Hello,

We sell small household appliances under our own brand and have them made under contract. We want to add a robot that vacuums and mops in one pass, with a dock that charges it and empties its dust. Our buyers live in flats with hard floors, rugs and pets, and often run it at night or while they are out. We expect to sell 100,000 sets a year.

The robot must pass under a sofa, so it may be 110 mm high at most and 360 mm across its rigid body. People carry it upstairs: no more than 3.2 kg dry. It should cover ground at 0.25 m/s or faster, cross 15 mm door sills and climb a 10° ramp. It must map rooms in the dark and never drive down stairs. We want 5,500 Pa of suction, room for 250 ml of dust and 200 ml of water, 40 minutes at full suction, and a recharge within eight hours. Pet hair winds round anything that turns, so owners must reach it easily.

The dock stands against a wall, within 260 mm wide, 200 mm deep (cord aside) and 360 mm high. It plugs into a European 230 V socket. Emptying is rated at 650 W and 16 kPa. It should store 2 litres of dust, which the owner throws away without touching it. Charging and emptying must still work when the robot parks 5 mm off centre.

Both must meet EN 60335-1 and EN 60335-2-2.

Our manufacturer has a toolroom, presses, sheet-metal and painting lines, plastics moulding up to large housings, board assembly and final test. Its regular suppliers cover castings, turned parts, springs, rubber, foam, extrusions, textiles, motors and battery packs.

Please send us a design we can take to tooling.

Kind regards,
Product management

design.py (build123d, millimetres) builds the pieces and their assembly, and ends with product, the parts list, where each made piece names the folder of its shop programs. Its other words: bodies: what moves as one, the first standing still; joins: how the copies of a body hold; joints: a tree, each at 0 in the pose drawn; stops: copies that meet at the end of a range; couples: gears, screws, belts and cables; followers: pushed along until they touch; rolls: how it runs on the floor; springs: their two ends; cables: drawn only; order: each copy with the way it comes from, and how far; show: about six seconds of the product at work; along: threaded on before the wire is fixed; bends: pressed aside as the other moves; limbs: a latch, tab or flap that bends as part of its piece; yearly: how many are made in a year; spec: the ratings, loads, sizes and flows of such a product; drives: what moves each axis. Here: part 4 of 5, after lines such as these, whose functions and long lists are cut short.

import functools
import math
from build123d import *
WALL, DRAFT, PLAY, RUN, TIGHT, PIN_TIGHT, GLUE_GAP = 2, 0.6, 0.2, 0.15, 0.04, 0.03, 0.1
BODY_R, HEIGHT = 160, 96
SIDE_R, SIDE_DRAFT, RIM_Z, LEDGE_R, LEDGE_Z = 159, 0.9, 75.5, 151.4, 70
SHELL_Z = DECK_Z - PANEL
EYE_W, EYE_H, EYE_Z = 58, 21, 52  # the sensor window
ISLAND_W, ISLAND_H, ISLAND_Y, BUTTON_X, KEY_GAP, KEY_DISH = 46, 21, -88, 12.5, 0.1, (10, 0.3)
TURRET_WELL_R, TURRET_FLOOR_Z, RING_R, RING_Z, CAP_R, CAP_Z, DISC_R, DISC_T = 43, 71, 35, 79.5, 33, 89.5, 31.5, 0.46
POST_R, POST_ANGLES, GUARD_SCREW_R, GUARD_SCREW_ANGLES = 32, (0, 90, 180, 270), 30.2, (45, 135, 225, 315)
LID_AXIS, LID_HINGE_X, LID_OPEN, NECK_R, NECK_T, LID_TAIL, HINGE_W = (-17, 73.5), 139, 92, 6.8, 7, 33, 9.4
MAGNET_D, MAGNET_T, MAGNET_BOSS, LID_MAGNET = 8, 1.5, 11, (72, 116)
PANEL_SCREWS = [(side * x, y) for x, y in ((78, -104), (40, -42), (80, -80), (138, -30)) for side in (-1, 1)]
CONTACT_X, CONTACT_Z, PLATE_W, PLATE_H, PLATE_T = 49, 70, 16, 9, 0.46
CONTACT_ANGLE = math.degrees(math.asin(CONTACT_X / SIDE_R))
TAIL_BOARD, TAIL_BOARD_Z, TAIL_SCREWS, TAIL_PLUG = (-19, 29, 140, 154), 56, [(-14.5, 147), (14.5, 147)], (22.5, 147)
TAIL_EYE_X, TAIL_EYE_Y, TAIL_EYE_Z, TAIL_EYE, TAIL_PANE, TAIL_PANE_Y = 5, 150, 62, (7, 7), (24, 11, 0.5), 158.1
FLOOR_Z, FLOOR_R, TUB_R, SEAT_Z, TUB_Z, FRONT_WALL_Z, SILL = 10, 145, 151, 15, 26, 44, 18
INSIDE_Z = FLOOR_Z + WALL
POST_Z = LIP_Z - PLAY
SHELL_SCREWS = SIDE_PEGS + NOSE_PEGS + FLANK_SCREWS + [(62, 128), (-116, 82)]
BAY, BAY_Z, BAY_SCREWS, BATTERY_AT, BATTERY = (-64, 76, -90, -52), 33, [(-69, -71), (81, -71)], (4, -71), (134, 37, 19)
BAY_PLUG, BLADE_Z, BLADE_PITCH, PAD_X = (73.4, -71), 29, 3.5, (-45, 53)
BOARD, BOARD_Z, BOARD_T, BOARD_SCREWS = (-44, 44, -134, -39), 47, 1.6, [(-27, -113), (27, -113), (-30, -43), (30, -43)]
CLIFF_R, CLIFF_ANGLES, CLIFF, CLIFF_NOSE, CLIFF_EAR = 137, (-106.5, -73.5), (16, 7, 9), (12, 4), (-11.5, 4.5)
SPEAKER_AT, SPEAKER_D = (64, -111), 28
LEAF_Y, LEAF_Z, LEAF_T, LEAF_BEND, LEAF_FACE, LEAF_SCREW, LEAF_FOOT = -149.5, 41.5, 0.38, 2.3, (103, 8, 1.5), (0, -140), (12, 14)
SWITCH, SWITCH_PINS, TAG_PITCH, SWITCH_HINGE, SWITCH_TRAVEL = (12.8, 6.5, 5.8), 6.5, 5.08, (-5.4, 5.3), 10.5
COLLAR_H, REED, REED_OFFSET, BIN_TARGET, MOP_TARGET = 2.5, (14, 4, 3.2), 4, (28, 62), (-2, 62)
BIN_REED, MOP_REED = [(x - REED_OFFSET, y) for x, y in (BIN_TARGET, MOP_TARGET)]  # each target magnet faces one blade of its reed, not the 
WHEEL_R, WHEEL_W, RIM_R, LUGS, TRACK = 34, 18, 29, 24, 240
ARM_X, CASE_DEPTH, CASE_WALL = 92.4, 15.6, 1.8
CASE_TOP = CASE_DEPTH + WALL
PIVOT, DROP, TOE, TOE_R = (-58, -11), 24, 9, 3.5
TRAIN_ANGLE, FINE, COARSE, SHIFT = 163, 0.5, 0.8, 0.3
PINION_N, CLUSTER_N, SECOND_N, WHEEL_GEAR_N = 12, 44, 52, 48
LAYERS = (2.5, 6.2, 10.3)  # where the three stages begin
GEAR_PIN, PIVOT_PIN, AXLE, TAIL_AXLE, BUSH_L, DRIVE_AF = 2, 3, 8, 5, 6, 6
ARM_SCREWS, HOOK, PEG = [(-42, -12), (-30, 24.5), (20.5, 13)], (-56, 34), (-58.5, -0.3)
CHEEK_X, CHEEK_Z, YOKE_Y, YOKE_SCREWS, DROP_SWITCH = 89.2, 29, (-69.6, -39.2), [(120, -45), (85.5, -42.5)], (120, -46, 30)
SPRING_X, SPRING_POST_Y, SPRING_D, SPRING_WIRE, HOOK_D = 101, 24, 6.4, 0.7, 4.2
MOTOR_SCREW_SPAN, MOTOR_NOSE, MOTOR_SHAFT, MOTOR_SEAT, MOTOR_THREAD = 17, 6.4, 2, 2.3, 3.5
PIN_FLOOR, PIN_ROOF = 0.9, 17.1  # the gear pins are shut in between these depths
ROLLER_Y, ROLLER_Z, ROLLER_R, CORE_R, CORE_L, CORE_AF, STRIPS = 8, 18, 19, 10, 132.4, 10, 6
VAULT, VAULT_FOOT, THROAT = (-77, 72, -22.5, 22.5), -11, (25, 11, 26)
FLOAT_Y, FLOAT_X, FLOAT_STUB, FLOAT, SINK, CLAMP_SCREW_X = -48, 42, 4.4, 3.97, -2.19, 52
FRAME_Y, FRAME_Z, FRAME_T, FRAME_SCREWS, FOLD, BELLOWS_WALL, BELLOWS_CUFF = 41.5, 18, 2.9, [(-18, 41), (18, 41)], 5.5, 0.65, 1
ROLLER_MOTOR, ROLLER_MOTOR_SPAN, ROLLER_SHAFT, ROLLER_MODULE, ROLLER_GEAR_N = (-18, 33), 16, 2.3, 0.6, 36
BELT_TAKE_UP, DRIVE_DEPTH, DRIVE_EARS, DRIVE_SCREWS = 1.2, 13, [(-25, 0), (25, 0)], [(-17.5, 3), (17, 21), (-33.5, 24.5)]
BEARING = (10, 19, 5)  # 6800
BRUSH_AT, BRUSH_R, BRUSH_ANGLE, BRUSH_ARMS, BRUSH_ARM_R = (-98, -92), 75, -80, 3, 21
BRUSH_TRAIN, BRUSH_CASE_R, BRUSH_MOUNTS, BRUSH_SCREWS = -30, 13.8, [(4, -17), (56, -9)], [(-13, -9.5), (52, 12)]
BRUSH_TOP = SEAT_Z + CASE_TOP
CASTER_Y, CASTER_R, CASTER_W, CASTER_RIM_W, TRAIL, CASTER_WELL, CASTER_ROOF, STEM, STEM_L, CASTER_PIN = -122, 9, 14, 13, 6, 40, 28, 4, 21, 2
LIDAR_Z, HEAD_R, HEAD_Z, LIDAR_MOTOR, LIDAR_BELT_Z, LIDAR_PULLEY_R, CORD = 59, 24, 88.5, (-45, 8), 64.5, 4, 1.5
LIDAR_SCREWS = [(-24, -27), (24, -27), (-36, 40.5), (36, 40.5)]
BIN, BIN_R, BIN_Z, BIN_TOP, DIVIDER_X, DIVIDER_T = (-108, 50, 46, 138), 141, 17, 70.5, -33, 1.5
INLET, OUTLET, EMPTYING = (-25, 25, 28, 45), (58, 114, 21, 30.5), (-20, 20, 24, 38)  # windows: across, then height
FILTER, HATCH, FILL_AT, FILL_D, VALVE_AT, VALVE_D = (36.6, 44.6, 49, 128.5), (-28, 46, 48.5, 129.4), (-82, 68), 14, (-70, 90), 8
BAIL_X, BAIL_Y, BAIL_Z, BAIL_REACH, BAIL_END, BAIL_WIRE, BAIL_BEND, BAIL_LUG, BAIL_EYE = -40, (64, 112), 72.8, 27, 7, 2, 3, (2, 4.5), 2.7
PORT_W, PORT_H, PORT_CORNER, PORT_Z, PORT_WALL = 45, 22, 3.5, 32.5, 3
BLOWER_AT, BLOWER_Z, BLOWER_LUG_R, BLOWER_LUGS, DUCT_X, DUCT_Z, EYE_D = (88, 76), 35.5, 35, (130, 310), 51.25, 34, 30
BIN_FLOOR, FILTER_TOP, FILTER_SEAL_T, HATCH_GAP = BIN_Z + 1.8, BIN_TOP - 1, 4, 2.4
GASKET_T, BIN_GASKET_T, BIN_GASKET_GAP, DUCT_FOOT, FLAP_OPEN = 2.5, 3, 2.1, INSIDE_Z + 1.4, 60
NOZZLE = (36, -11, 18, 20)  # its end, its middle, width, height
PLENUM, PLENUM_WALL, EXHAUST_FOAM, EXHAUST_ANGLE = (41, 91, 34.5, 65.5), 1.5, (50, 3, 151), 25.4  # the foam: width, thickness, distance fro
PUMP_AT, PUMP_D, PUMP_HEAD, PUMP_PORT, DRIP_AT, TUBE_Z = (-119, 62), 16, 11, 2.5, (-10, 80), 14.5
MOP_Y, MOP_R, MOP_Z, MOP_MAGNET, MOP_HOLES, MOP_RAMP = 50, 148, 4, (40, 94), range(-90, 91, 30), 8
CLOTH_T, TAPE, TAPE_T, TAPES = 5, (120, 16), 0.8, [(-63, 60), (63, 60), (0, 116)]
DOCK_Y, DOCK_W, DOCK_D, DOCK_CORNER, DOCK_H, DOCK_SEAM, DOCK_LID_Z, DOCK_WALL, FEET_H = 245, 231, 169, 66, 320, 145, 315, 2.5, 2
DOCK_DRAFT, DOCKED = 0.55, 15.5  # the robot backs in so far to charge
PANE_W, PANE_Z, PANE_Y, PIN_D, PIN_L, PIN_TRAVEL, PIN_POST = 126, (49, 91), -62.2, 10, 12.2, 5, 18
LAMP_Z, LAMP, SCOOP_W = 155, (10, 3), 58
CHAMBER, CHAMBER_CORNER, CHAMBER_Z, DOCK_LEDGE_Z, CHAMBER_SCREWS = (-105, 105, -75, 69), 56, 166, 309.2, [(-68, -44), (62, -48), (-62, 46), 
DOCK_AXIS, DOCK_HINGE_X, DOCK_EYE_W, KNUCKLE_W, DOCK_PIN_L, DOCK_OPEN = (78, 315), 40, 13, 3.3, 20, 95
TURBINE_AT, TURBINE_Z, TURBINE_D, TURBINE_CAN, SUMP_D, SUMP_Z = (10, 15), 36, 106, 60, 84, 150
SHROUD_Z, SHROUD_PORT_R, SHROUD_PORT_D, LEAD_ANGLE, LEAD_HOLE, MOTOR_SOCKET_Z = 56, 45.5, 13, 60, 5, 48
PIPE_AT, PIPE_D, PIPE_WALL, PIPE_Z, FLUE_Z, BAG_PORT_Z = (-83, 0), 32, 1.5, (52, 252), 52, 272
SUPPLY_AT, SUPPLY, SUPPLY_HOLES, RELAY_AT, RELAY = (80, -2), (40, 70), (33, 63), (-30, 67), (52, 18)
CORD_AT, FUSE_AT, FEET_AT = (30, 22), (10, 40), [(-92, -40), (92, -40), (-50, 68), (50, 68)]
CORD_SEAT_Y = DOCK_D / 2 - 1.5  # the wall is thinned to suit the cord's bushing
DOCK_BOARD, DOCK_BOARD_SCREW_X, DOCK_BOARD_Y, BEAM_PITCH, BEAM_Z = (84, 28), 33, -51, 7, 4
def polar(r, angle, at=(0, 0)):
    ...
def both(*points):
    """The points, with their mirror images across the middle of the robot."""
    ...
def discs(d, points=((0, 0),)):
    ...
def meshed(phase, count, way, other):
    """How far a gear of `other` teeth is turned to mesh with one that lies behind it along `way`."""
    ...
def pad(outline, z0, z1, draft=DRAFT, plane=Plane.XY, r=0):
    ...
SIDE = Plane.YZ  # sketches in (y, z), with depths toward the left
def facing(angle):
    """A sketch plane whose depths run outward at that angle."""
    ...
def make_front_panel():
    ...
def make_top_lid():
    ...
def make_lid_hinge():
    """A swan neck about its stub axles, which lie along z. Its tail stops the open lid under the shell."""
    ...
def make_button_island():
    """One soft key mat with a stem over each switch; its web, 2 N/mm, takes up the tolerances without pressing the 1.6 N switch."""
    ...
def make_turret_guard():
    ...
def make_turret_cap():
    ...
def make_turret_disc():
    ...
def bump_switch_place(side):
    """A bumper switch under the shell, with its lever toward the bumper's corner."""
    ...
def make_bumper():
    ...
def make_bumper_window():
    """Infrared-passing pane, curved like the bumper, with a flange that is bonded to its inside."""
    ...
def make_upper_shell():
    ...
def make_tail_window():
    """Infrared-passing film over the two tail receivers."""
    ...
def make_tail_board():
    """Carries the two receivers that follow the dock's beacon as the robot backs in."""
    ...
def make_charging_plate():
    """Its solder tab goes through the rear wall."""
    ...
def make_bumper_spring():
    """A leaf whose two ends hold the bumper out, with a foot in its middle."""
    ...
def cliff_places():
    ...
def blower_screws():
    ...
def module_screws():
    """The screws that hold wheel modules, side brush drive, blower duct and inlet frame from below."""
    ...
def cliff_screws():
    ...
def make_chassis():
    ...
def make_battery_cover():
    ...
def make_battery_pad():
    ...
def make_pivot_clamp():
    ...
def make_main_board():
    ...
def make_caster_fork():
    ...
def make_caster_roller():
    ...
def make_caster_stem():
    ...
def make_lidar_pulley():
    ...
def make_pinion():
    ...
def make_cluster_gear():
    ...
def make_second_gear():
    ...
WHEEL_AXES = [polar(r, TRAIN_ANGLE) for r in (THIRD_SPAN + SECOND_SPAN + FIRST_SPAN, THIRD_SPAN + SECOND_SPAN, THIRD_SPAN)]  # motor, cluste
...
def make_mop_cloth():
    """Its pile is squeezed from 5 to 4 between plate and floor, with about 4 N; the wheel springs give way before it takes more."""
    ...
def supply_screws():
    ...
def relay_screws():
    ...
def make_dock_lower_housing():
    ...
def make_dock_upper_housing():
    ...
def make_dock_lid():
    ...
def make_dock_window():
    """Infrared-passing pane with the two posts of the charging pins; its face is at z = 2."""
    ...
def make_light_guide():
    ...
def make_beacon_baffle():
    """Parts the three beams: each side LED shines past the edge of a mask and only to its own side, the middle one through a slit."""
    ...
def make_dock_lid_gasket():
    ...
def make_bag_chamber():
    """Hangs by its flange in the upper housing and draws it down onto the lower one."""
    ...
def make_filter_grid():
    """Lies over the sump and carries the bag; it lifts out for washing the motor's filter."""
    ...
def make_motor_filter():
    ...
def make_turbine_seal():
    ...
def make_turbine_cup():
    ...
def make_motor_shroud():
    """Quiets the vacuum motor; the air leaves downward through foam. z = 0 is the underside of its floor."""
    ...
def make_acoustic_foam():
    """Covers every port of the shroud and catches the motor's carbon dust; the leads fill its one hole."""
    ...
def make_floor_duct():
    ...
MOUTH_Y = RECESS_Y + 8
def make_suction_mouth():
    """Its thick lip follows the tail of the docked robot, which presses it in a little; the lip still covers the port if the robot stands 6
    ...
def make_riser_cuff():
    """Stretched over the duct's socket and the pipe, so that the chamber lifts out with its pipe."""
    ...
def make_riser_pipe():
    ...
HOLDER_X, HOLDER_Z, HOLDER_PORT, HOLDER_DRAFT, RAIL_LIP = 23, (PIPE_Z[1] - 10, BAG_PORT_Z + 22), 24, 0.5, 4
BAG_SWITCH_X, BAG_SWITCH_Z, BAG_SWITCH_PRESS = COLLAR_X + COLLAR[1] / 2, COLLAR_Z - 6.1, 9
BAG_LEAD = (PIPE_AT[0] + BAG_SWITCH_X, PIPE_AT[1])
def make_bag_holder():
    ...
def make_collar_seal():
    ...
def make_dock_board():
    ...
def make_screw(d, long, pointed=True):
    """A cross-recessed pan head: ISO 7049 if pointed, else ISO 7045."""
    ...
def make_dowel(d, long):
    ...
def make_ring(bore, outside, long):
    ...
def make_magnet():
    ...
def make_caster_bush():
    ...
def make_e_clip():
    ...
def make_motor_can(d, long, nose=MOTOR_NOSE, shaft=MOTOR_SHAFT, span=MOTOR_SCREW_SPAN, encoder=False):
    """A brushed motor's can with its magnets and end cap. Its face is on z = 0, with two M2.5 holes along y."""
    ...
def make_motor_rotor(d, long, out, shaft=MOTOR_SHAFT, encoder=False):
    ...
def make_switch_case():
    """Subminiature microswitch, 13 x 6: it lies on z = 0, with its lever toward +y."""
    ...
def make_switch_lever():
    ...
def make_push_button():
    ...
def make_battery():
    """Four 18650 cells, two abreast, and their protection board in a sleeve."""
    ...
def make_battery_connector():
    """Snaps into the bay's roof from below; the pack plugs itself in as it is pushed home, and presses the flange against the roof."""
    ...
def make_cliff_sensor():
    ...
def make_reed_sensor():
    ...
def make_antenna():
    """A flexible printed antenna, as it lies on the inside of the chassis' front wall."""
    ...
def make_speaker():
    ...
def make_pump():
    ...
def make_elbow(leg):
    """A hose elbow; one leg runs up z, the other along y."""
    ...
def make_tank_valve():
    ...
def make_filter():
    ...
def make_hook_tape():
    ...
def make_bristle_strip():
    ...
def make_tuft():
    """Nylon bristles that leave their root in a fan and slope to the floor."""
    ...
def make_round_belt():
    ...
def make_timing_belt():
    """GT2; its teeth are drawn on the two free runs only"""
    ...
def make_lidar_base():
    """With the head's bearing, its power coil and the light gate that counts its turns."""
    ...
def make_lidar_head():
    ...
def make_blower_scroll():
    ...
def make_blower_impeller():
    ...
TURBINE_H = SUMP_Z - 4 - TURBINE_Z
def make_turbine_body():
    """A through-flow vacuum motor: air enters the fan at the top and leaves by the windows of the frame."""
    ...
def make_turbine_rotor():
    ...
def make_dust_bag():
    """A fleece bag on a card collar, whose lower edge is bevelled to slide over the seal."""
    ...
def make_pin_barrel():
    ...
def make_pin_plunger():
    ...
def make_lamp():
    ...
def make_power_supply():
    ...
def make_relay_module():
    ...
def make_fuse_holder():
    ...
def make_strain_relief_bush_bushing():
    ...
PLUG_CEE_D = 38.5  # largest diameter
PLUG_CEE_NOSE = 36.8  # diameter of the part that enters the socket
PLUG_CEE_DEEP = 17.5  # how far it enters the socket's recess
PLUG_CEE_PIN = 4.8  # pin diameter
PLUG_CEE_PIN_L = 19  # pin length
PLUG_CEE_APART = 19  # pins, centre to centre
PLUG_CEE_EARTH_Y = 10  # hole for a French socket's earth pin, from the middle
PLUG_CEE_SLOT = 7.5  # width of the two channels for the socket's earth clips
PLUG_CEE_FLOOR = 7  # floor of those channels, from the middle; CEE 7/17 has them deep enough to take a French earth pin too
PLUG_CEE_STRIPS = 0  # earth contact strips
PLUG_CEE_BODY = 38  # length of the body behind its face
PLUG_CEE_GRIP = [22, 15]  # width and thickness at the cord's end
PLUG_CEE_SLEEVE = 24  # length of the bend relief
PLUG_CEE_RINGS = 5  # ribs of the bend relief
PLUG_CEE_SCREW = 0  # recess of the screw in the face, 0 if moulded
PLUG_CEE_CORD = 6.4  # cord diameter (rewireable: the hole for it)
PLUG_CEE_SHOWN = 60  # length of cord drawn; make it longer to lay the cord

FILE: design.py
def make_plug_cee_plug():
    top = PLUG_CEE_BODY + PLUG_CEE_SLEEVE
    with BuildPart() as plug:
        with BuildSketch():
            Circle(PLUG_CEE_NOSE / 2)
            with Locations((-PLUG_CEE_NOSE / 2, 0), (PLUG_CEE_NOSE / 2, 0)):
                Rectangle(5, 5.4, mode=Mode.SUBTRACT)  # grooves for the socket's guide ribs
            with Locations((0, PLUG_CEE_FLOOR + 10), (0, -PLUG_CEE_FLOOR - 10)):
                Rectangle(PLUG_CEE_SLOT, 20, mode=Mode.SUBTRACT)  # channels for its earth clips
        extrude(amount=PLUG_CEE_DEEP)
        with Locations((0, PLUG_CEE_EARTH_Y, 8)):
            Cylinder(2.6, 16, mode=Mode.SUBTRACT)  # takes a French socket's earth pin
        with Locations((0, 0, PLUG_CEE_DEEP + 2)):
            Cylinder(PLUG_CEE_D / 2, 4)
        with BuildSketch(Plane.XY.offset(PLUG_CEE_DEEP + 4)):
            Circle(PLUG_CEE_D / 2)
        with BuildSketch(Plane.XY.offset(PLUG_CEE_BODY)):
            RectangleRounded(*PLUG_CEE_GRIP, 6)
        loft()
        with Locations((0, 0, PLUG_CEE_BODY + PLUG_CEE_SLEEVE / 2)):
            Cylinder(PLUG_CEE_CORD / 2 + 1, PLUG_CEE_SLEEVE)
        for k in range(PLUG_CEE_RINGS):
            with Locations((0, 0, PLUG_CEE_BODY + (k + 0.5) * PLUG_CEE_SLEEVE / PLUG_CEE_RINGS)):
                Cylinder(PLUG_CEE_CORD / 2 + 3 - 0.3 * k, 0.6 * PLUG_CEE_SLEEVE / PLUG_CEE_RINGS)
        with Locations((0, 0, top - 6)):
            Cylinder(PLUG_CEE_CORD / 2, 12, mode=Mode.SUBTRACT)
        if PLUG_CEE_SHOWN:
            with Locations((0, 0, top - 12)):
                Cylinder(PLUG_CEE_CORD / 2, PLUG_CEE_SHOWN + 12, align=(Align.CENTER, Align.CENTER, Align.MIN))
        if PLUG_CEE_SCREW:
            with Locations((0, 0, 1.5)):
                Cylinder(PLUG_CEE_SCREW / 2, 3, mode=Mode.SUBTRACT)
            with Locations((0, 0, 2.2)):
                Cylinder(PLUG_CEE_SCREW / 2 - 0.5, 2)
            with Locations((0, 0, 1.5)):
                Box(PLUG_CEE_SCREW - 1, 1, 0.8, mode=Mode.SUBTRACT)
    return plug.part


def make_plug_cee_contacts():
    with BuildPart() as contacts:
        with Locations((-PLUG_CEE_APART / 2, 0, -PLUG_CEE_PIN_L / 2), (PLUG_CEE_APART / 2, 0, -PLUG_CEE_PIN_L / 2)):
            Cylinder(PLUG_CEE_PIN / 2, PLUG_CEE_PIN_L)
        fillet(contacts.edges().group_by(Axis.Z)[0], PLUG_CEE_PIN * 0.35)
        for side in (-1, 1)[:PLUG_CEE_STRIPS]:  # earth strips, in the channels
            with Locations((0, side * (PLUG_CEE_FLOOR + 0.4), PLUG_CEE_DEEP / 2 + 0.5)):
                Box(5, 0.8, PLUG_CEE_DEEP - 1)
    return contacts.part


def make_foot():
    with BuildPart() as foot:
        pad(discs(12), 0, -3, 15)
    return foot.part


# Where the pieces stand. Of two copies, the first is the left one
SIDES = (1, -1)
OVER = Rot(180, 0, 0)
DOCK = Pos(0, DOCK_Y, 0)
ROLLER = Pos(0, ROLLER_Y, ROLLER_Z)
DRIVE = ROLLER * Location(SIDE.offset(VAULT[1]))
BRUSH = Pos(*BRUSH_AT, BRUSH_TOP) * Rot(0, 0, BRUSH_TRAIN) * OVER
PANE = DOCK * Pos(0, PANE_Y, sum(PANE_Z) / 2) * Rot(90, 0, 0)
WHEEL_W0 = (TRACK - WHEEL_W) / 2 - ARM_X
PLUG_AT, PLUG_TURN = (-120, DOCK_D / 2 + 200, PLUG_CEE_D / 2), Rot(0, 0, 35) * Rot(90, 0, 0)


def arm(side):
    return Pos(0, 0, WHEEL_R) * Location(SIDE.offset(side * ARM_X))


def on_arms(points, depth, turn=0, inward=False):
    return [arm(side) * Pos(*at, side * depth) * Rot(0, 0, turn) * (OVER if (side < 0) != inward else Location()) for side in SIDES for at in points]


def on(frame, points, depth, turn=0, inward=False):
    return [frame * Pos(*at, depth) * Rot(0, 0, turn) * (OVER if inward else Location()) for at in points]


def plan(points, z, turn=0, inward=False):
    return on(Location(), points, z, turn, inward)


def phases(first, way, *counts):
    """How far each gear of a train is turned, from the output back to the motor."""
    found = [first]
    for count in counts:
        found.append(meshed(found[-1], count, way, PINION_N))
    return found


WHEEL_PHASE = phases(0, TRAIN_ANGLE, WHEEL_GEAR_N, SECOND_N, CLUSTER_N)
BRUSH_PHASE = phases(BRUSH_TRAIN - BRUSH_ANGLE, 0, CLUSTER_N, CLUSTER_N, CLUSTER_N)
IDLER_PHASE = meshed(0, ROLLER_GEAR_N, IDLER_ANGLE, PINION_N)
ALONG_ROLLER = ROLLER * Location(SIDE)
LEAN = Rot(-DOCK_DRAFT, 0, 0)


def switch_places():
    """Wheel-drop switches, with their levers toward the nose, then bumper switches."""
    def place(x, y, z, hinge_side):
        return Pos(x, y, z) * Rot(0, 0, 180) if hinge_side > 0 else Pos(x, y, z + SWITCH[2]) * OVER

    return [place(s * DROP_SWITCH[0], *DROP_SWITCH[1:], s) for s in SIDES] + [bump_switch_place(s) for s in SIDES]


def plate_place(side):
    out = Vector(*polar(1, 90 - side * CONTACT_ANGLE), 0)
    return Location(Plane(out * (SIDE_R - 0.6 + PLATE_T) + Vector(0, 0, CONTACT_Z - PLATE_H / 2 + 2 * PLATE_T), x_dir=out.cross(Vector(0, 0, 1)), z_dir=-out))


def rear_wall(x, z):
    return DOCK * Pos(x, DOCK_D / 2 - (DOCK_SEAM - z) * math.tan(math.radians(DOCK_DRAFT)), z) * LEAN * Rot(-90, 0, 0)


LAMP_PLACE = DOCK * Pos(0, -DOCK_D / 2 + DOCK_WALL + (LAMP_Z - DOCK_SEAM) * math.tan(math.radians(DOCK_DRAFT)), LAMP_Z) * LEAN * Rot(90, 0, 0) * Rot(0, 0, 90)
NOZZLE_PLACE = Pos(0, BLOWER_AT[1] + NOZZLE[1], BLOWER_Z + NOZZLE[3] / 2) * Location(SIDE.offset(BLOWER_AT[0] + NOZZLE[0]))
INLET_FLAP, EMPTYING_FLAP = Pos(0, BIN[2] + WALL + bin_face(INLET[3]) + 1, INLET[3]) * Rot(90 + DRAFT, 0, 0), Pos(0, BIN[3] - 0.4, EMPTYING[3]) * Rot(90, 0, 0)
FLOOR = FEET_H + DOCK_WALL
BAG_SWITCH = DOCK * Pos(*BAG_LEAD, BAG_SWITCH_Z) * Location(SIDE.offset(-SWITCH[2] / 2))
PRESSED = Pos(*SWITCH_HINGE, 0) * Rot(0, 0, -BAG_SWITCH_PRESS) * Pos(*SWITCH_HINGE, 0).inverse()
PIN_POINTS = both((CONTACT_X, CONTACT_Z - sum(PANE_Z) / 2))


def each(piece, places):
    return [place * piece for place in places]


if __name__ == "__main__":
    short, small, motor_screw, tapping, gear_pin = make_screw(2.9, 6.5), make_screw(2.2, 6.5), make_screw(2.5, 5, False), make_screw(2.9, 9.5), make_dowel(GEAR_PIN, 16)
    pinion, cluster_gear, axle_bush = make_pinion(), make_cluster_gear(), make_ring(AXLE, AXLE + 3, BUSH_L)
    assembly = Compound(children=[
        Location() * make_chassis(),  # Chassis-1
        Location() * make_upper_shell(),  # Upper shell-1
        Location() * make_front_panel(),  # Front panel-1
        Location() * make_top_lid(),  # Top lid-1
        *each(make_lid_hinge(), [Pos(s * LID_HINGE_X, *LID_AXIS) * Location(SIDE) for s in SIDES]),  # Lid hinge
        Pos(0, ISLAND_Y, SHELL_Z) * make_button_island(),  # Button island-1

        Pos(0, 0, TURRET_FLOOR_Z) * make_turret_guard(),  # Turret guard-1
        Pos(0, 0, CAP_Z) * make_turret_cap(),  # Turret cap-1
        Pos(0, 0, HEIGHT - DISC_T) * make_turret_disc(),  # Turret disc-1
        Location() * make_bumper(),  # Bumper-1
        Pos(0, 0, EYE_Z) * make_bumper_window(),  # Bumper window-1
        Pos(0, LEAF_Y, LEAF_Z - LEAF_BEND - LEAF_T) * Rot(-90, 0, 0) * make_bumper_spring(),  # Bumper spring-1
        *each(make_charging_plate(), [plate_place(s) for s in SIDES]),  # Charging plate
        Pos(0, TAIL_PANE_Y, TAIL_EYE_Z) * Rot(-90, 0, 0) * make_tail_window(),  # Tail window-1
        Pos(0, 0, TAIL_BOARD_Z) * make_tail_board(),  # Tail board-1
        *each(small, plan(TAIL_SCREWS, TAIL_BOARD_Z, inward=True)),  # Tail screw
        *each(tapping, plan(SHELL_SCREWS, POST_Z - WALL, inward=True)),  # Shell screw
        *each(small, plan(PANEL_SCREWS, LEDGE_Z - 1.6, inward=True)),  # Panel screw
        *each(small, plan([polar(GUARD_SCREW_R, a) for a in GUARD_SCREW_ANGLES], TURRET_FLOOR_Z - WALL, inward=True)),  # Turret screw
        *each(tapping, plan(module_screws(), SEAT_Z - WALL, inward=True)),  # Module screw
        Pos(*LEAF_SCREW, LEAF_Z) * short,  # Spring screw-1
        *each(make_switch_case(), switch_places() + [BAG_SWITCH]),  # Switch
        *each(make_switch_lever(), switch_places() + [BAG_SWITCH * PRESSED]),  # Switch lever
        *each(make_cliff_sensor(), [Pos(0, 0, INSIDE_Z) * place for place in cliff_places()]),  # Cliff sensor
        *each(small, plan(cliff_screws(), INSIDE_Z + CLIFF[2] - 3)),  # Cliff screw
        *each(make_reed_sensor(), plan([BIN_REED, MOP_REED], INSIDE_Z)),  # Reed sensor
        Location() * make_antenna(),  # Antenna-1
        Pos(*SPEAKER_AT, INSIDE_Z) * make_speaker(),  # Loudspeaker-1
        Pos(*BATTERY_AT, INSIDE_Z) * make_battery(),  # Battery-1
        Pos(*BAY_PLUG, BLADE_Z) * make_battery_connector(),  # Battery connector-1
        *each(make_battery_pad(), plan([(x, BATTERY_AT[1]) for x in PAD_X], BAY_Z - 3)),  # Battery pad
        Pos(0, 0, FLOOR_Z) * make_battery_cover(),  # Battery cover-1
        *each(small, plan(BAY_SCREWS, FLOOR_Z, inward=True)),  # Battery screw
        Pos(0, 0, BOARD_Z) * make_main_board(),  # Main board-1
        *each(make_push_button(), plan(both((BUTTON_X, ISLAND_Y)), BOARD_Z + BOARD_T)),  # Push button
        *each(tapping, plan(BOARD_SCREWS, BOARD_Z + BOARD_T)),  # Board screw
        Location() * make_left_wheel_housing(),  # Left wheel housing-1
        Location() * make_right_wheel_housing(),  # Right wheel housing-1
        Location() * make_left_pivot_yoke(),  # Left pivot yoke-1
        Location() * make_right_pivot_yoke(),  # Right pivot yoke-1
        arm(1) * make_left_wheel_arm(),  # Left wheel arm-1
        arm(-1) * make_right_wheel_arm(),  # Right wheel arm-1
        arm(1) * make_left_arm_cover(),  # Left arm cover-1
        arm(-1) * make_right_arm_cover(),  # Right arm cover-1
        *each(small, on_arms(ARM_SCREWS, 8, inward=True)),  # Arm screw
        *each(make_dowel(PIVOT_PIN, 24), on_arms([PIVOT], CHEEK_X + 0.1 - ARM_X)),  # Pivot pin
        *each(make_motor_can(24.4, 30.8, encoder=True), on_arms(WHEEL_AXES[:1], 0, TRAIN_ANGLE)),  # Wheel motor
        *each(make_motor_rotor(24.4, 30.8, 6.5, encoder=True), on_arms(WHEEL_AXES[:1], 0)),  # Wheel rotor
        *each(motor_screw, on_arms(motor_screws(WHEEL_AXES[0], TRAIN_ANGLE), MOTOR_SEAT) + on(BRUSH, motor_screws(BRUSH_AXES[0], 0), MOTOR_SEAT) + on(DRIVE, motor_screws(ROLLER_MOTOR, BELT_WAY, ROLLER_MOTOR_SPAN), MOTOR_SEAT) + plan(motor_screws(LIDAR_MOTOR, 0), LIDAR_Z + MOTOR_SEAT)),  # Motor screw
        *each(pinion, on_arms(WHEEL_AXES[:1], LAYERS[0] + 0.2, WHEEL_PHASE[3]) + on(BRUSH, BRUSH_AXES[:1], LAYERS[0] + 0.2, BRUSH_PHASE[3])),  # Pinion
        *each(cluster_gear, on_arms(WHEEL_AXES[1:2], LAYERS[0], WHEEL_PHASE[2]) + on(BRUSH, BRUSH_AXES[1:2], LAYERS[0], BRUSH_PHASE[2]) + on(BRUSH, BRUSH_AXES[2:], LAYERS[1], BRUSH_PHASE[1])),  # Cluster gear
        *each(make_second_gear(), on_arms(WHEEL_AXES[2:], LAYERS[1], WHEEL_PHASE[1])),  # Second gear
        *each(gear_pin, on_arms(WHEEL_AXES[1:], PIN_FLOOR) + on(BRUSH, BRUSH_AXES[1:], PIN_FLOOR)),  # Gear pin
        *each(make_wheel_gear(), on_arms([(0, 0)], 0)),  # Wheel gear
        *each(make_ring(TAIL_AXLE, TAIL_AXLE + 3, BUSH_L), on_arms([(0, 0)], LAYERS[2] - 0.3 - BUSH_L)),  # Tail bush
        *each(axle_bush, on_arms([(0, 0)], CASE_DEPTH) + on(BRUSH, [(0, 0)], CASE_DEPTH)),  # Axle bush
        *each(make_wheel_hub(), on_arms([(0, 0)], WHEEL_W0)),  # Wheel hub
        *each(make_tyre(), on_arms([(0, 0)], WHEEL_W0)),  # Tyre
        *each(tapping, on_arms([(0, 0)], CASE_DEPTH + BUSH_L + 8.2)),  # Hub screw
        *each(make_wheel_spring(), [Pos(s * SPRING_X, SPRING_FROM, SPRING_Z) * Rot(-90, 0, 0) for s in SIDES]),  # Wheel spring
        Pos(0, CASTER_Y, 0) * make_caster_fork(),  # Caster fork-1
        Pos(0, CASTER_Y + TRAIL, CASTER_R) * Location(SIDE) * make_caster_roller(),  # Caster roller-1
        Pos(-10, CASTER_Y + TRAIL, CASTER_R) * Location(SIDE) * make_dowel(CASTER_PIN, 20),  # Caster pin-1
        Pos(0, CASTER_Y, CASTER_ROOF - 4 - WALL) * make_caster_stem(),  # Caster stem-1
        Pos(0, CASTER_Y, CASTER_ROOF) * make_caster_bush(),  # Caster bush-1
        Pos(0, CASTER_Y, CASTER_ROOF + 12.15) * make_e_clip(),  # Caster clip-1
        ROLLER * make_roller_housing(),  # Roller housing-1
        ROLLER * make_roller_guard(),  # Roller guard-1
        ALONG_ROLLER * make_scraper_lip(),  # Scraper lip-1
        Pos(0, FRAME_Y + 0.2 - BELLOWS_L, THROAT_Z) * Rot(-90, 0, 0) * make_bellows(),  # Bellows-1
        Location() * make_inlet_frame(),  # Inlet frame-1
        Pos(0, FRAME_Y + FRAME_T, FRAME_Z) * Rot(DRAFT, 0, 0) * Pos(0, 0, sum(INLET[2:]) / 2 - FRAME_Z) * Rot(-90, 0, 0) * make_inlet_gasket(),  # Inlet gasket-1
        *each(make_pivot_clamp(), [Pos(s * CLAMP_SCREW_X, ROLLER_Y + FLOAT_Y, ROLLER_Z + FLOAT_STUB / 2 + PLAY) * Rot(0, 0, 90 - 90 * s) for s in SIDES]),  # Pivot clamp
        *each(tapping, plan(both((CLAMP_SCREW_X, ROLLER_Y + FLOAT_Y)), ROLLER_Z + FLOAT_STUB / 2 + PLAY + WALL)),  # Clamp screw
        DRIVE * make_roller_gear_case(),  # Roller gear case-1
        DRIVE * Pos(0, 0, DRIVE_DEPTH) * make_roller_gear_cover(),  # Roller gear cover-1
        *each(small, on(DRIVE, DRIVE_SCREWS, DRIVE_DEPTH + CASE_WALL) + on(DRIVE, DRIVE_EARS, WALL)),  # Drive screw
        DRIVE * Pos(*ROLLER_MOTOR, 0) * Rot(0, 0, BELT_WAY) * make_motor_can(27.7, 32.6, 10, ROLLER_SHAFT, ROLLER_MOTOR_SPAN),  # Roller motor-1
        DRIVE * Pos(*ROLLER_MOTOR, 0) * make_motor_rotor(27.7, 32.6, 12, ROLLER_SHAFT),  # Roller rotor-1
        DRIVE * Pos(*ROLLER_MOTOR, 4.6) * make_motor_pulley(),  # Motor pulley-1
        DRIVE * Pos(*IDLER, 0) * Rot(0, 0, IDLER_PHASE) * make_idler_pulley(),  # Idler pulley-1
        DRIVE * Pos(*IDLER, 0.2) * make_dowel(GEAR_PIN, 14),  # Idler pin-1
        DRIVE * Pos(0, 0, 7.3) * make_timing_belt(),  # Timing belt-1
        DRIVE * make_roller_gear(),  # Roller gear-1
        DRIVE * Pos(0, 0, 1.2 - BEARING[2]) * make_ring(BEARING[0], 12.9, BEARING[2]),  # Bearing inner ring-1
        DRIVE * Pos(0, 0, 1.2 - BEARING[2]) * make_ring(13, BEARING[1], BEARING[2]),  # Bearing outer ring-1
        ALONG_ROLLER * make_roller_core(),  # Roller core-1
        *each(make_roller_blade(), [ALONG_ROLLER * Rot(0, 0, k * 360 / STRIPS) for k in range(0, STRIPS, 2)]),  # Roller blade
        *each(make_bristle_strip(), [ALONG_ROLLER * Rot(0, 0, k * 360 / STRIPS) for k in range(1, STRIPS, 2)]),  # Bristle strip
        *each(make_roller_plug(), [ALONG_ROLLER * turn * Pos(0, 0, CORE_L / 2) for turn in (Location(), OVER)]),  # Roller plug
        ALONG_ROLLER * Pos(0, 0, VAULT[0] - 1.8) * make_dowel(PIVOT_PIN, 14),  # Roller pin-1
        ALONG_ROLLER * Pos(0, 0, VAULT[0] - 1.9) * make_bearing_cap(),  # Bearing cap-1
        BRUSH * make_brush_gear_case(),  # Brush gear case-1
        BRUSH * make_brush_gear_cover(),  # Brush gear cover-1
        *each(small, on(BRUSH, BRUSH_SCREWS, CASE_TOP)),  # Brush case screw
        BRUSH * Pos(*BRUSH_AXES[0], 0) * make_motor_can(32, 19.5),  # Brush motor-1
        BRUSH * Pos(*BRUSH_AXES[0], 0) * make_motor_rotor(32, 19.5, 6.5),  # Brush rotor-1
        BRUSH * Rot(0, 0, BRUSH_PHASE[0]) * make_brush_gear(),  # Brush gear-1
        Pos(*BRUSH_AT, 0) * Rot(0, 0, BRUSH_ANGLE) * make_brush_hub(),  # Brush hub-1
        *each(make_tuft(), [Pos(*BRUSH_AT, 0) * Rot(0, 0, BRUSH_ANGLE + k * 360 / BRUSH_ARMS) for k in range(BRUSH_ARMS)]),  # Tuft
        Pos(*BRUSH_AT, BRUSH_HUB[0] + 0.8) * OVER * small,  # Brush screw-1
        Pos(0, 0, LIDAR_Z) * make_lidar_base(),  # Lidar base-1
        Pos(0, 0, LIDAR_Z) * make_lidar_head(),  # Lidar head-1
        Pos(*LIDAR_MOTOR, LIDAR_Z) * make_motor_can(24.4, 10),  # Lidar motor-1
        Pos(*LIDAR_MOTOR, LIDAR_Z) * make_motor_rotor(24.4, 10, 8),  # Lidar rotor-1
        Pos(*LIDAR_MOTOR, LIDAR_BELT_Z) * make_lidar_pulley(),  # Lidar pulley-1
        Pos(0, 0, LIDAR_BELT_Z) * make_round_belt(),  # Lidar belt-1
        *each(tapping, plan(LIDAR_SCREWS, LIDAR_Z + WALL)),  # Lidar screw
        Location() * make_bin(),  # Bin-1
        Pos(0, 0, BIN_TOP) * make_bin_cover(),  # Bin cover-1
        Pos(BAIL_X, BAIL_Y[0], BAIL_Z) * make_bin_bail(),  # Bin bail-1
        Pos(0, 0, BIN_TOP + WALL) * make_bin_lid(),  # Bin lid-1
        Pos(*FILL_AT, BIN_TOP + WALL) * Rot(0, 0, 90) * make_fill_plug(),  # Fill plug-1
        Pos(*VALVE_AT, BIN_Z) * make_tank_valve(),  # Tank valve-1
        Pos(0, 0, BIN_TOP + WALL) * make_hatch_seal(),  # Hatch seal-1
        Pos(FILTER[1], 0, BIN_FLOOR) * Rot(0, DRAFT, 0) * Pos(-FILTER[1], 0, 0) * make_filter(),  # Filter-1
        Pos(BIN[1] - WALL - bin_face(BIN_FLOOR), 0, BIN_FLOOR) * Rot(0, DRAFT, 0) * Location(SIDE.offset(-FILTER_SEAL_T)) * make_filter_seal(),  # Filter seal-1
        INLET_FLAP * make_inlet_flap(),  # Inlet flap-1
        EMPTYING_FLAP * make_emptying_flap(),  # Emptying flap-1
        Pos(0, PORT_Y, PORT_Z) * Rot(-90, 0, 0) * make_emptying_sleeve(),  # Emptying sleeve-1
        Pos(0, PORT_Y, PORT_Z) * Rot(90, 0, 0) * make_emptying_gasket(),  # Emptying gasket-1
        Location() * make_blower_duct(),  # Blower duct-1
        Pos(0, 0, INSIDE_Z) * make_duct_floor_gasket(),  # Duct floor gasket-1
        Pos(DUCT_X, sum(OUTLET[:2]) / 2, DUCT_FOOT) * Rot(0, DRAFT, 0) * Pos(-GASKET_T, 0, sum(OUTLET[2:]) / 2 - DUCT_FOOT) * Location(SIDE) * make_duct_gasket(),  # Duct gasket-1
        Pos(*BLOWER_AT, DUCT_Z) * make_blower_seal(),  # Blower seal-1
        Pos(*BLOWER_AT, BLOWER_Z) * make_blower_scroll(),  # Blower-1
        Pos(*BLOWER_AT, BLOWER_Z) * make_blower_impeller(),  # Blower impeller-1
        *each(tapping, plan(blower_screws(), BLOWER_Z + WALL)),  # Blower screw
        NOZZLE_PLACE * make_exhaust_duct(),  # Exhaust duct-1
        Pos(0, 0, sum(PLENUM[2:]) / 2) * Location(facing(EXHAUST_ANGLE).offset(EXHAUST_FOAM[2])) * make_exhaust_foam(),  # Exhaust foam-1
        Pos(*PUMP_AT, INSIDE_Z) * make_pump(),  # Pump-1
        Pos(*VALVE_AT, TUBE_Z) * Rot(0, 0, 180) * make_elbow(8),  # Tank elbow-1
        Pos(*DRIP_AT, TUBE_Z - 0.2) * Rot(0, 0, -90) * OVER * make_elbow(5.5),  # Drip elbow-1
        Location() * make_mop_plate(),  # Mop plate-1
        *each(make_hook_tape(), plan(TAPES, MOP_Z)),  # Hook tape
        *each(make_magnet(), plan(both(MOP_MAGNET), FLOOR_Z) + plan(both(MOP_MAGNET), FLOOR_Z - MAGNET_T) + plan([LID_MAGNET], SHELL_Z - MAGNET_T) + plan([LID_MAGNET], SHELL_Z) + plan([BIN_TARGET], BIN_Z) + plan([MOP_TARGET], FLOOR_Z - MAGNET_T)),  # Magnet
        Location() * make_mop_cloth(),  # Mop cloth-1
        DOCK * make_dock_lower_housing(),  # Dock lower housing-1
        DOCK * make_dock_upper_housing(),  # Dock upper housing-1
        DOCK * Pos(0, 0, DOCK_LID_Z) * make_dock_lid(),  # Dock lid-1
        *each(make_dowel(GEAR_PIN, DOCK_PIN_L), [DOCK * Pos(s * DOCK_HINGE_X - DOCK_PIN_L / 2, *DOCK_AXIS) * Location(SIDE) for s in SIDES]),  # Dock hinge pin
        DOCK * Pos(0, 0, DOCK_H - 5.2) * make_dock_lid_gasket(),  # Dock lid gasket-1
        DOCK * make_bag_chamber(),  # Bag chamber-1
        *each(make_screw(3.5, 13), on(DOCK, CHAMBER_SCREWS, DOCK_SEAM + 1 + WALL)),  # Chamber screw
        DOCK * Pos(*TURBINE_AT, SUMP_Z + WALL) * make_motor_filter(),  # Motor filter-1
        DOCK * Pos(*TURBINE_AT, CHAMBER_Z + DOCK_WALL) * make_filter_grid(),  # Filter grid-1
        DOCK * make_dust_bag(),  # Dust bag-1
        DOCK * Pos(*PIPE_AT, 0) * make_bag_holder(),  # Bag holder-1
        DOCK * Pos(PIPE_AT[0] + HOLDER_X, PIPE_AT[1], BAG_PORT_Z) * Rot(0, -HOLDER_DRAFT, 0) * Location(SIDE) * make_collar_seal(),  # Collar seal-1
        DOCK * Pos(*PIPE_AT, PIPE_Z[0]) * make_riser_pipe(),  # Riser pipe-1
        DOCK * Pos(*PIPE_AT, FLUE_Z + 10) * make_riser_cuff(),  # Riser cuff-1
        DOCK * make_floor_duct(),  # Floor duct-1
        DOCK * Pos(0, MOUTH_Y, PORT_Z) * Rot(90, 0, 0) * make_suction_mouth(),  # Suction mouth-1
        DOCK * Pos(*TURBINE_AT, TURBINE_Z) * make_turbine_body(),  # Vacuum motor-1
        DOCK * Pos(*TURBINE_AT, TURBINE_Z) * make_turbine_rotor(),  # Vacuum rotor-1
        DOCK * Pos(*TURBINE_AT, TURBINE_Z) * make_turbine_cup(),  # Turbine cup-1
        DOCK * Pos(*TURBINE_AT, TURBINE_Z + TURBINE_H) * make_turbine_seal(),  # Turbine seal-1
        DOCK * Pos(*TURBINE_AT, SHROUD_Z) * make_motor_shroud(),  # Motor shroud-1
        DOCK * Pos(*TURBINE_AT, SHROUD_Z + DOCK_WALL) * make_acoustic_foam(),  # Acoustic foam-1
        PANE * make_dock_window(),  # Dock window-1
        PANE * make_beacon_baffle(),  # Beacon baffle-1
        *each(make_pin_barrel(), on(PANE, PIN_POINTS, 0)),  # Charging pin barrel
        *each(make_pin_plunger(), on(PANE, PIN_POINTS, 0)),  # Charging pin
        PANE * Pos(0, 0, PANE_Y - DOCK_BOARD_Y - BOARD_T) * make_dock_board(),  # Dock board-1
        *each(small, on(PANE, both((DOCK_BOARD_SCREW_X, 0)), PANE_Y - DOCK_BOARD_Y - BOARD_T, inward=True)),  # Dock board screw
        LAMP_PLACE * make_light_guide(),  # Light guide-1
        LAMP_PLACE * Pos(0, 0, -7) * make_lamp(),  # Lamp-1
        DOCK * Pos(*SUPPLY_AT, FLOOR + 9) * make_power_supply(),  # Power supply-1
        DOCK * Pos(*RELAY_AT, FLOOR + 9) * make_relay_module(),  # Relay module-1
        *each(tapping, on(DOCK, supply_screws() + relay_screws(), FLOOR + 9 + BOARD_T)),  # Supply screw
        rear_wall(*FUSE_AT) * make_fuse_holder(),  # Fuse holder-1
        DOCK * Pos(CORD_AT[0], CORD_SEAT_Y, CORD_AT[1]) * Rot(-90, 0, 0) * make_strain_relief_bush_bushing(),  # Cord bush-1
        DOCK * Pos(*PLUG_AT) * PLUG_TURN * make_plug_cee_plug(),  # Mains plug-1
        DOCK * Pos(*PLUG_AT) * PLUG_TURN * make_plug_cee_contacts(),  # Plug contacts-1
        *each(make_foot(), on(DOCK, FEET_AT, FEET_H + 1)),  # Foot
    ])


# The product
def copies(name, *numbers):
    return [f"{name}-{n}" for n in numbers or (1,)]


def upto(name, last, first=1):
    return copies(name, *range(first, last + 1))


def bought(name, grams, material, finish, **more):
    return {"bought": name, "grams": grams, "material": material, "finish": finish, **more}


def motor(name, what, can, rotor, span=MOTOR_SCREW_SPAN):
    threads = [{"male": False, "d": 2.5, "pitch": 0.45, "from": [*at, 0], "to": [*at, -MOTOR_THREAD]} for at in motor_screws((0, 0), 0, span)]
    return {f"{name} motor": bought(what, can, "steel", "zinc steel", threads=threads), f"{name} rotor": bought(what, rotor, "steel", "steel")}


MADE = {
    "Chassis": ("PC-ABS", "#1f2022 plastic"),
    "Upper shell": ("ABS", "#1f2022 plastic"),
    "Front panel": ("ABS", "#2b2c2f plastic"),
    "Top lid": ("ABS", "#2b2c2f plastic"),
    "Lid hinge": ("PC", "#1f2022 plastic"),
    "Button island": ("TPU", "#1b1c1e plastic"),
    "Turret guard": ("PC-ABS", "#111113 plastic"),
    "Turret cap": ("ABS", "#2b2c2f plastic"),
    "Bumper": ("ABS", "#232529 plastic"),
    "Bumper window": ("PC", "#0b0b0f plastic"),
    "Battery cover": ("ABS", "#1f2022 plastic"),
    "Pivot clamp": ("acetal (POM)", "#e9e6dc plastic"),
    "Caster fork": ("PA6", "#1f2022 plastic"),
    "Caster roller": ("acetal (POM)", "#d8d8d8 plastic"),
    "Lidar pulley": ("acetal (POM)", "#e9e6dc plastic"),
    "Pinion": ("acetal (POM)", "#e9e6dc plastic"),
    "Cluster gear": ("PA6", "#e9e6dc plastic"),
    "Second gear": ("acetal (POM)", "#e9e6dc plastic"),
    "Wheel gear": ("PA6", "#e9e6dc plastic"),
    "Left wheel arm": ("ABS", "#1f2022 plastic"),
    "Right wheel arm": ("ABS", "#1f2022 plastic"),
    "Left arm cover": ("ABS", "#1f2022 plastic"),
    "Right arm cover": ("ABS", "#1f2022 plastic"),
    "Wheel hub": ("ABS", "#2b2c2f plastic"),
    "Tyre": ("TPU", "black rubber"),
    "Left wheel housing": ("ABS", "#1f2022 plastic"),
    "Right wheel housing": ("ABS", "#1f2022 plastic"),
    "Left pivot yoke": ("ABS", "#1f2022 plastic"),
    "Right pivot yoke": ("ABS", "#1f2022 plastic"),
    "Brush gear case": ("PA6", "#1f2022 plastic"),
    "Brush gear cover": ("ABS", "#1f2022 plastic"),
    "Brush gear": ("acetal (POM)", "#e9e6dc plastic"),
    "Brush hub": ("PA6", "#2b2c2f plastic"),
    "Roller housing": ("ABS", "#1f2022 plastic"),
    "Roller guard": ("ABS", "#2b2c2f plastic"),
    "Bellows": ("TPE", "black rubber"),
    "Inlet frame": ("ABS", "#1f2022 plastic"),
    "Roller gear case": ("ABS", "#1f2022 plastic"),
    "Roller gear cover": ("ABS", "#1f2022 plastic"),
    "Motor pulley": ("acetal (POM)", "#e9e6dc plastic"),
    "Idler pulley": ("PA6", "#e9e6dc plastic"),
    "Roller gear": ("acetal (POM)", "#e9e6dc plastic"),
    "Roller plug": ("ABS", "#2b2c2f plastic"),
    "Bearing cap": ("acetal (POM)", "#e9e6dc plastic"),
    "Bin": ("ABS", "#7d858c clear"),
    "Bin cover": ("ABS", "#7d858c clear"),
    "Bin lid": ("ABS", "#7d858c clear"),
    "Hatch seal": ("rubber EPDM", "black rubber"),
    "Riser cuff": ("rubber EPDM", "black rubber"),
    "Fill plug": ("silicone", "black rubber"),
    "Emptying sleeve": ("ABS", "#1f2022 plastic"),
    "Blower duct": ("ABS", "#1f2022 plastic"),
    "Exhaust duct": ("rubber EPDM", "black rubber"),
    "Mop plate": ("ABS", "#2b2c2f plastic"),
    "Dock lower housing": ("PC-ABS V0", "#2a2a2b plastic"),
    "Dock upper housing": ("PC-ABS V0", "#2a2a2b plastic"),
    "Dock lid": ("ABS", "#3a3b3c plastic"),
    "Dock window": ("PC", "#0b0b0f plastic"),
    "Light guide": ("PC", "#46e878 clear"),
    "Beacon baffle": ("ABS", "#111113 plastic"),
    "Filter grid": ("ABS", "#2b2c2f plastic"),
    "Bag chamber": ("PC-ABS V0", "#2b2c2f plastic"),
    "Motor shroud": ("PC-ABS V0", "#1f2022 plastic"),
    "Turbine seal": ("rubber EPDM", "black rubber"),
    "Turbine cup": ("rubber EPDM", "black rubber"),
    "Floor duct": ("ABS", "#1f2022 plastic"),
    "Suction mouth": ("rubber EPDM", "black rubber"),
    "Bag holder": ("ABS", "#2b2c2f plastic"),
    "Battery pad": ("foam", "black foam"),
    "Filter seal": ("foam", "black foam"),
    "Duct gasket": ("foam", "black foam"),
    "Inlet gasket": ("foam", "black foam"),
    "Emptying gasket": ("foam", "black foam"),
    "Collar seal": ("foam", "black foam"),
    "Duct floor gasket": ("foam", "black foam"),
    "Blower seal": ("foam", "black foam"),
    "Dock lid gasket": ("foam", "black foam"),
    "Exhaust foam": ("foam", "grey foam"),
    "Motor filter": ("foam", "grey foam"),
    "Acoustic foam": ("foam", "grey foam"),
    "Inlet flap": ("rubber EPDM", "black rubber"),
    "Emptying flap": ("rubber EPDM", "black rubber"),
    "Mop cloth": ("felt", "#8b8f96 felt"),
    "Tail window": ("PC", "#0b0b0f plastic"),
    "Turret disc": ("aluminium 5052-H32", "#3c3d40 aluminium"),
    "Charging plate": ("brass C260", "nickel"),
    "Bumper spring": ("stainless spring steel 301", "steel"),
    "Caster stem": ("cold-heading steel C10C", "zinc steel"),
    "Wheel spring": ("spring steel", "steel"),
    "Bin bail": ("stainless spring steel 301", "steel"),
    "Roller core": ("ABS", "#2b2c2f plastic"),
    "Roller blade": ("TPE", "#c8c9cc rubber"),
    "Scraper lip": ("TPE", "#55585e rubber"),
    "Riser pipe": ("PVC", "#2b2c2f plastic"),
    "Main board": ("FR4", "green plastic"),
    "Tail board": ("FR4", "green plastic"),
    "Dock board": ("FR4", "green plastic"),
}
BLACK, WHITE = "black plastic", "white plastic"
SCREWS = {"2.9x9.5": ("Shell", "Module", "Board", "Hub", "Clamp", "Lidar", "Blower", "Supply"), "2.9x6.5": ("Spring",), "3.5x13": ("Chamber",),
          "2.2x6.5": ("Panel", "Turret", "Battery", "Arm", "Drive", "Brush case", "Brush", "Cliff", "Tail", "Dock board")}
DOWELS = {"Gear": "2x16", "Idler": "2x14"}
KNURLED = {"Pivot": ("3 x 24", 1.3), "Caster": ("2.5 x 20", 0.8), "Roller": ("3 x 14", 0.8)}  # the knurls of pins and motor shafts are drawn smooth
MICROSWITCH, LIDAR = "subminiature microswitch with lever, 13 x 6, 3 A", "360 degree laser triangulation scanner, 5 V 1 W, belt driven"
BLOWER, TURBINE = "brushless suction motor with scroll and driver, 14.4 V 28 W, 5500 Pa", "through-flow vacuum motor 230 V 650 W, 16 kPa, double insulated, with thermal cut-out"
POGO, MAINS_PLUG = "spring-loaded charging contact 7 x 12.2, 5 mm travel, 3 A", "European mains plug CEE 7/17, 10 A, 2 m cord 2 x 0.75 mm2"

pieces = {name: {"folder": name.lower().replace(" ", "_"), "material": material, "finish": finish} for name, (material, finish) in MADE.items()}
pieces["Bumper spring"]["flexible"] = pieces["Bin bail"]["flexible"] = True
pieces.update({f"{name} screw": {"bought": f"TAPPING {size}"} for size, names in SCREWS.items() for name in names})
pieces.update({f"{name} pin": {"bought": f"ISO2338 {size}"} for name, size in DOWELS.items()})
pieces.update({f"{name} pin": bought(f"steel pin {size}, knurled at one end", grams, "steel", "steel") for name, (size, grams) in KNURLED.items()})
pieces.update({
    "Motor screw": {"bought": "ISO7045 M2.5x5"},  # with a locking patch
    "Caster clip": {"bought": "DIN6799 3.2"},
    "Dock hinge pin": bought("steel hinge pin 2 x 20, knurled in the middle", 0.5, "steel", "steel"),
    "Bearing inner ring": {"bought": "BEARING 6800"},
    "Bearing outer ring": {"bought": "BEARING 6800"},
    "Lamp": {"bought": "LED 3", "finish": "#46e878 clear"},
    "Magnet": {"bought": "MAGNET 8x1.5"},
    "Foot": {"bought": "FOOT 12x3"},
    "Tail bush": bought("sintered bronze bush 5 x 8 x 6", 1.2, "sintered bronze", "bronze"),
    "Axle bush": bought("sintered bronze bush 8 x 11 x 6", 1.8, "sintered bronze", "bronze"),
    "Caster bush": bought("flanged polymer bush 4 x 6 x 13", 0.3, "acetal (POM)", WHITE),
    **motor("Wheel", "DC motor 370 with Hall encoder, 12 V 3 W, 5400 rpm, knurled shaft", 38, 20),
    **motor("Roller", "DC motor 365, 14.4 V 10 W, 9750 rpm, knurled shaft", 40, 22, ROLLER_MOTOR_SPAN),
    **motor("Brush", "DC motor RF-500, 12 V 1.5 W, 6400 rpm, knurled shaft", 30, 15),
    **motor("Lidar", "DC motor RF-300, 5 V 0.3 W, 1900 rpm, knurled shaft", 18, 4),
    "Lidar base": bought(LIDAR, 75, "ABS", BLACK),
    "Lidar head": bought(LIDAR, 65, "ABS", "#0e0e10 plastic"),
    "Lidar belt": bought("round drive belt 1.5 mm, endless, 180 long", 0.4, "rubber", "black rubber"),
    "Timing belt": bought("timing belt GT2, 4 wide, endless, 110 long, 55 teeth", 0.6, "rubber", "black rubber"),
    "Blower": bought(BLOWER, 105, "PBT-GF30", BLACK),
    "Blower impeller": bought(BLOWER, 25, "PBT-GF30", BLACK),
    "Pump": bought("micro diaphragm water pump 5 V 0.5 W", 16, "ABS", WHITE),
    "Battery": bought("lithium-ion pack 4S1P 18650, 14.4 V 2600 mAh, with protection board, thermistor and blade socket", 195, "PVC", "#2f62b3 plastic"),
    "Battery connector": bought("snap-in three-way blade connector for battery packs, 7 A", 1.2, "PBT-GF30", BLACK),
    "Switch": bought(MICROSWITCH, 0.6, "PBT-GF30", BLACK),
    "Switch lever": bought(MICROSWITCH, 0.1, "stainless steel 304", "steel"),
    "Push button": bought("tact switch 6 x 6 x 5, surface mount", 0.3, "PA6", BLACK),
    "Cliff sensor": bought("infrared reflex sensor module 3.3 V", 1.2, "PC", BLACK),
    "Reed sensor": bought("moulded reed switch 14 x 4 x 3.2 with leads, 0.1 A", 0.4, "PBT-GF30", BLACK),
    "Antenna": bought("self-adhesive flexible 2.4 GHz antenna 39 x 9 with U.FL lead", 0.6, "PET", BLACK),
    "Loudspeaker": bought("waterproof Mylar-cone speaker 28 mm, 8 ohm 1 W", 6, "steel", "zinc steel"),
    "Tank elbow": bought("hose elbow 3 mm, long leg", 0.2, "PA6", WHITE),
    "Drip elbow": bought("hose elbow 3 mm", 0.2, "PA6", WHITE),
    "Tank valve": bought("self-sealing silicone tank valve 8 mm", 0.3, "silicone", "white rubber"),
    "Filter": bought("pleated air filter E11, 80 x 50 x 8", 9, "card", "white"),  # pleated filter paper in a frame
    "Hook tape": bought("self-adhesive hook tape 16 mm", 0.7, "PA6", BLACK),
    "Tuft": bought("tuft of nylon bristles 0.2 mm", 0.5, "PA6", BLACK, flexible=True),
    "Bristle strip": bought("nylon strip brush for a T-slot, 12 high", 2.5, "PA6", "#55585e plastic", flexible=True),
    "Vacuum motor": bought(TURBINE, 480, "steel", "zinc steel"),
    "Vacuum rotor": bought(TURBINE, 320, "steel", "aluminium"),
    "Dust bag": bought("fleece dust bag with card collar", 22, "fabric", "white"),
    "Charging pin barrel": bought(POGO, 1.9, "brass", "nickel"),
    "Charging pin": bought(POGO, 1.2, "brass", "nickel"),
    "Power supply": bought("power supply board 230 V to 19 V 0.7 A, double insulated, conformally coated", 45, "FR4", "green plastic"),
    "Relay module": bought("relay module 250 V 10 A, 5 V input, sealed, reinforced insulation 4 kV with 8 mm creepage, conformally coated", 20, "FR4", "#2f62b3 plastic"),
    "Fuse holder": bought("snap-in panel fuse holder 5 x 20 with T 5 A fuse", 6, "PA6", BLACK),
    "Cord bush": bought("strain relief bushing, hole 12 x 10.8, grips a 6.4 round cord in 6", 1.4, "PA6", BLACK),
    "Mains plug": bought(MAINS_PLUG, 139.2, "PVC", BLACK),  # its cord is drawn short
    "Plug contacts": bought(MAINS_PLUG, 5.8, "brass, nickel plated", "nickel"),
})

X, Y, Z, BACK_X, BACK_Y, DOWN = [1, 0, 0], [0, 1, 0], [0, 0, 1], [-1, 0, 0], [0, -1, 0], [0, 0, -1]
bodies, joins, joints, stops, couples, followers, springs, drives, order = {"robot": ["Chassis-1"]}, [], [], [], [], [], [], [], []


def joint(name, on, carried, place, axis, kind="hinge", **more):
    """A joint, and the body of the same name that it moves."""
    bodies[name] = carried
    joints.append({"name": name, "type": kind, "on": on, "moves": name, "at": list(place.position), "axis": axis, **more})


def join(how, base, *others):
    joins.extend([other, base, how] for other in others)


def stop(name, at, *between):
    stops.append({"joint": name, "at": at, "between": list(between)})


def train(*stages):
    """Spur stages from the output back to the motor: (joint, copy, teeth of its wheel)."""
    for (slow, wheel, count), (fast, pinion, _) in zip(stages, stages[1:]):
        couples.append({"follows": fast, "drive": slow, "ratio": -count / PINION_N, "between": [pinion, wheel]})


def drive(name, by, rated, peak, rpm):
    drives.append({"joint": name, "by": by, "rated": rated, "peak": peak, "speed": 6 * rpm})


def put(what, way=None, travel=60):
    return {"put": [what] if isinstance(what, str) else what, **({"from": way, "travel": travel} if way else {})}


def group(name, *steps):
    order.append({"group": name, "steps": list(steps)})


# Wheel modules: three spur stages, 63.6 : 1
for n, (side, s) in enumerate(zip(("left", "right"), SIDES), 1):
    case, cover, housing, yoke = (f"{side.capitalize()} {name}-1" for name in ("wheel arm", "arm cover", "wheel housing", "pivot yoke"))
    can, rotor, pinion, first, second, last, hub, tyre, switch = (f"{name}-{n}" for name in ("Wheel motor", "Wheel rotor", "Pinion", "Cluster gear", "Second gear", "Wheel gear", "Wheel hub", "Tyre", "Switch"))
    pins, screws, fixings = upto("Gear pin", 2 * n, 2 * n - 1), upto("Arm screw", 3 * n, 3 * n - 2), upto("Motor screw", 2 * n, 2 * n - 1)
    joint(f"{side} arm", "robot", [case, cover, can, f"Tail bush-{n}", f"Axle bush-{n}", *pins, *screws, *fixings], arm(s) * Pos(*PIVOT), BACK_X, range=[0, DROP], lifted=True)
    joint(f"{side} wheel", f"{side} arm", [last, hub, tyre, f"Hub screw-{n}"], arm(s), X)
    for name, carried, at in zip(("rotor", "cluster", "second gear"), ([rotor, pinion], [first], [second]), WHEEL_AXES):
        joint(f"{side} {name}", f"{side} arm", carried, arm(s) * Pos(*at), X)
    train((f"{side} wheel", last, WHEEL_GEAR_N), (f"{side} second gear", second, SECOND_N), (f"{side} cluster", first, CLUSTER_N), (f"{side} rotor", pinion, 0))
    drive(f"{side} wheel", [can, rotor], 0.22, 0.7, 85)
    stop(f"{side} arm", 0, case, housing)
    stop(f"{side} arm", DROP, case, "Chassis-1")
    springs.append({"copy": f"Wheel spring-{n}", "from": [f"{side} arm", [s * SPRING_X, SPRING_FROM, SPRING_Z]], "to": ["robot", [s * SPRING_X, SPRING_TO, SPRING_Z]]})
    join("press", case, f"Tail bush-{n}", *pins)
    join("press", cover, f"Axle bush-{n}")
    join("press", rotor, pinion)
    join("press", yoke, f"Pivot pin-{n}")
    join("press", yoke, switch)
    join("overmould", hub, tyre)
    out, back = [s, 0, 0], [-s, 0, 0]
    group(f"{side} cover", put(cover), put(f"Axle bush-{n}", out))
    group(f"{side} wheel", put(hub), put(tyre, out))
    group(f"{side} module", put(case), put([can, rotor], back), put(fixings, out), put(pinion, out), put([*pins, f"Tail bush-{n}"], out), put(first, out), put(second, out), put(last, out),
          put(f"@{side} cover", out), put(screws, back), put(f"@{side} wheel", out), put(f"Hub screw-{n}", out),
          {"put": [yoke], "path": [[0, 0, -4], [0, -60, 0]]}, put(f"Pivot pin-{n}", out), put([switch, f"Switch lever-{n}"], Z))

# The levers of the wheel-drop and bumper switches
for n, (place, name, pressed_by) in enumerate(zip(switch_places(), ("left drop", "right drop", "left bump", "right bump"), ("Left arm cover-1", "Right arm cover-1", "Bumper-1", "Bumper-1")), 1):
    joint(f"{name} switch", "robot", [f"Switch lever-{n}"], place * Pos(*SWITCH_HINGE), list(-Plane(place).z_dir), range=[0, SWITCH_TRAVEL])
    followers.append({"joint": f"{name} switch", "between": [f"Switch lever-{n}", pressed_by], "toward": -1})

# Caster
joint("caster", "robot", ["Caster fork-1", "Caster stem-1", "Caster pin-1", "Caster clip-1"], Pos(0, CASTER_Y), Z)
joint("caster roller", "caster", ["Caster roller-1"], Pos(0, CASTER_Y + TRAIL, CASTER_R), X)
join("press", "Caster fork-1", "Caster stem-1", "Caster pin-1")
group("caster", put("Caster fork-1"), put("Caster stem-1", DOWN), put("Caster roller-1", DOWN), put("Caster pin-1", X))

# Roller: a toothed belt and a spur stage, 7.5 : 1. Its housing rides on the floor by its own weight, where the strips bite 1 mm; the roller can sink 1.8 and rise 3.3
strips = upto("Roller blade", 3) + upto("Bristle strip", 3)
joint("roller float", "robot", ["Roller housing-1", "Roller guard-1", "Scraper lip-1", "Bellows-1", "Roller gear case-1", "Roller gear cover-1", "Roller motor-1", "Idler pin-1", "Timing belt-1", "Bearing outer ring-1", "Bearing cap-1",
                                *upto("Drive screw", 5), *copies("Motor screw", 7, 8)], ROLLER * Pos(0, FLOAT_Y), X, range=[SINK, FLOAT], holds_by="load", lifted=True)
joint("roller", "roller float", ["Roller core-1", *strips, *upto("Roller plug", 2), "Roller pin-1", "Roller gear-1", "Bearing inner ring-1"], ROLLER, BACK_X)
joint("idler", "roller float", ["Idler pulley-1"], DRIVE * Pos(*IDLER), BACK_X)
joint("roller rotor", "roller float", ["Roller rotor-1", "Motor pulley-1"], DRIVE * Pos(*ROLLER_MOTOR), BACK_X)
train(("roller", "Roller gear-1", ROLLER_GEAR_N), ("idler", "Idler pulley-1", 0))
couples.append({"follows": "roller rotor", "drive": "idler", "between": ["Motor pulley-1", "Idler pulley-1"], "belt": "Timing belt-1"})
drive("roller", ["Roller motor-1", "Roller rotor-1"], 0.045, 0.15, 1300)
stop("roller float", SINK, "Roller housing-1", "Chassis-1")
stop("roller float", FLOAT, "Roller guard-1", "Chassis-1")
join("press", "Roller gear case-1", "Idler pin-1")
join("press", "Roller gear case-1", "Bearing outer ring-1")
join("press", "Bearing inner ring-1", "Roller gear-1")
join("press", "Roller rotor-1", "Motor pulley-1")
join("glue", "Roller core-1", *upto("Roller plug", 2))
join("press", "Roller plug-2", "Roller pin-1")
join("snap", "Roller housing-1", "Roller guard-1")
join("glue", "Roller guard-1", "Scraper lip-1")
join("glue", "Roller housing-1", "Bellows-1")  # its other cuff is bonded to the inlet frame, and its fold follows the float
join("glue", "Inlet frame-1", "Inlet gasket-1")
group("roller guard", put("Roller guard-1"), put("Scraper lip-1", DOWN))
group("inlet", put("Inlet frame-1"), put("Inlet gasket-1", Y))
group("roller drive", put("Roller gear case-1"), put(["Bearing inner ring-1", "Bearing outer ring-1"], BACK_X), put("Roller gear-1", X), put(["Roller motor-1", "Roller rotor-1"], BACK_X),
      put(copies("Motor screw", 7, 8), X), put(["Motor pulley-1", "Idler pin-1"], X), put("Timing belt-1", X), put("Idler pulley-1", X), put("Roller gear cover-1", X), put(upto("Drive screw", 3), X))
group("roller", put("Roller core-1"), put(strips, X, 150), put("Roller plug-1", X), put("Roller plug-2", BACK_X), put("Roller pin-1", BACK_X), put("Bearing cap-1", BACK_X))
group("roller module", put("Roller housing-1"), put("@roller drive", X), put(copies("Drive screw", 4, 5), X), put("Bellows-1", Y), {"put": ["@roller"], "path": [[-6, 0, 0], [0, 0, -50]]})

# Side brush: three spur stages, 49.3 : 1
joint("side brush", "robot", ["Brush gear-1", "Brush hub-1", "Brush screw-1", *upto("Tuft", BRUSH_ARMS)], BRUSH, Z)
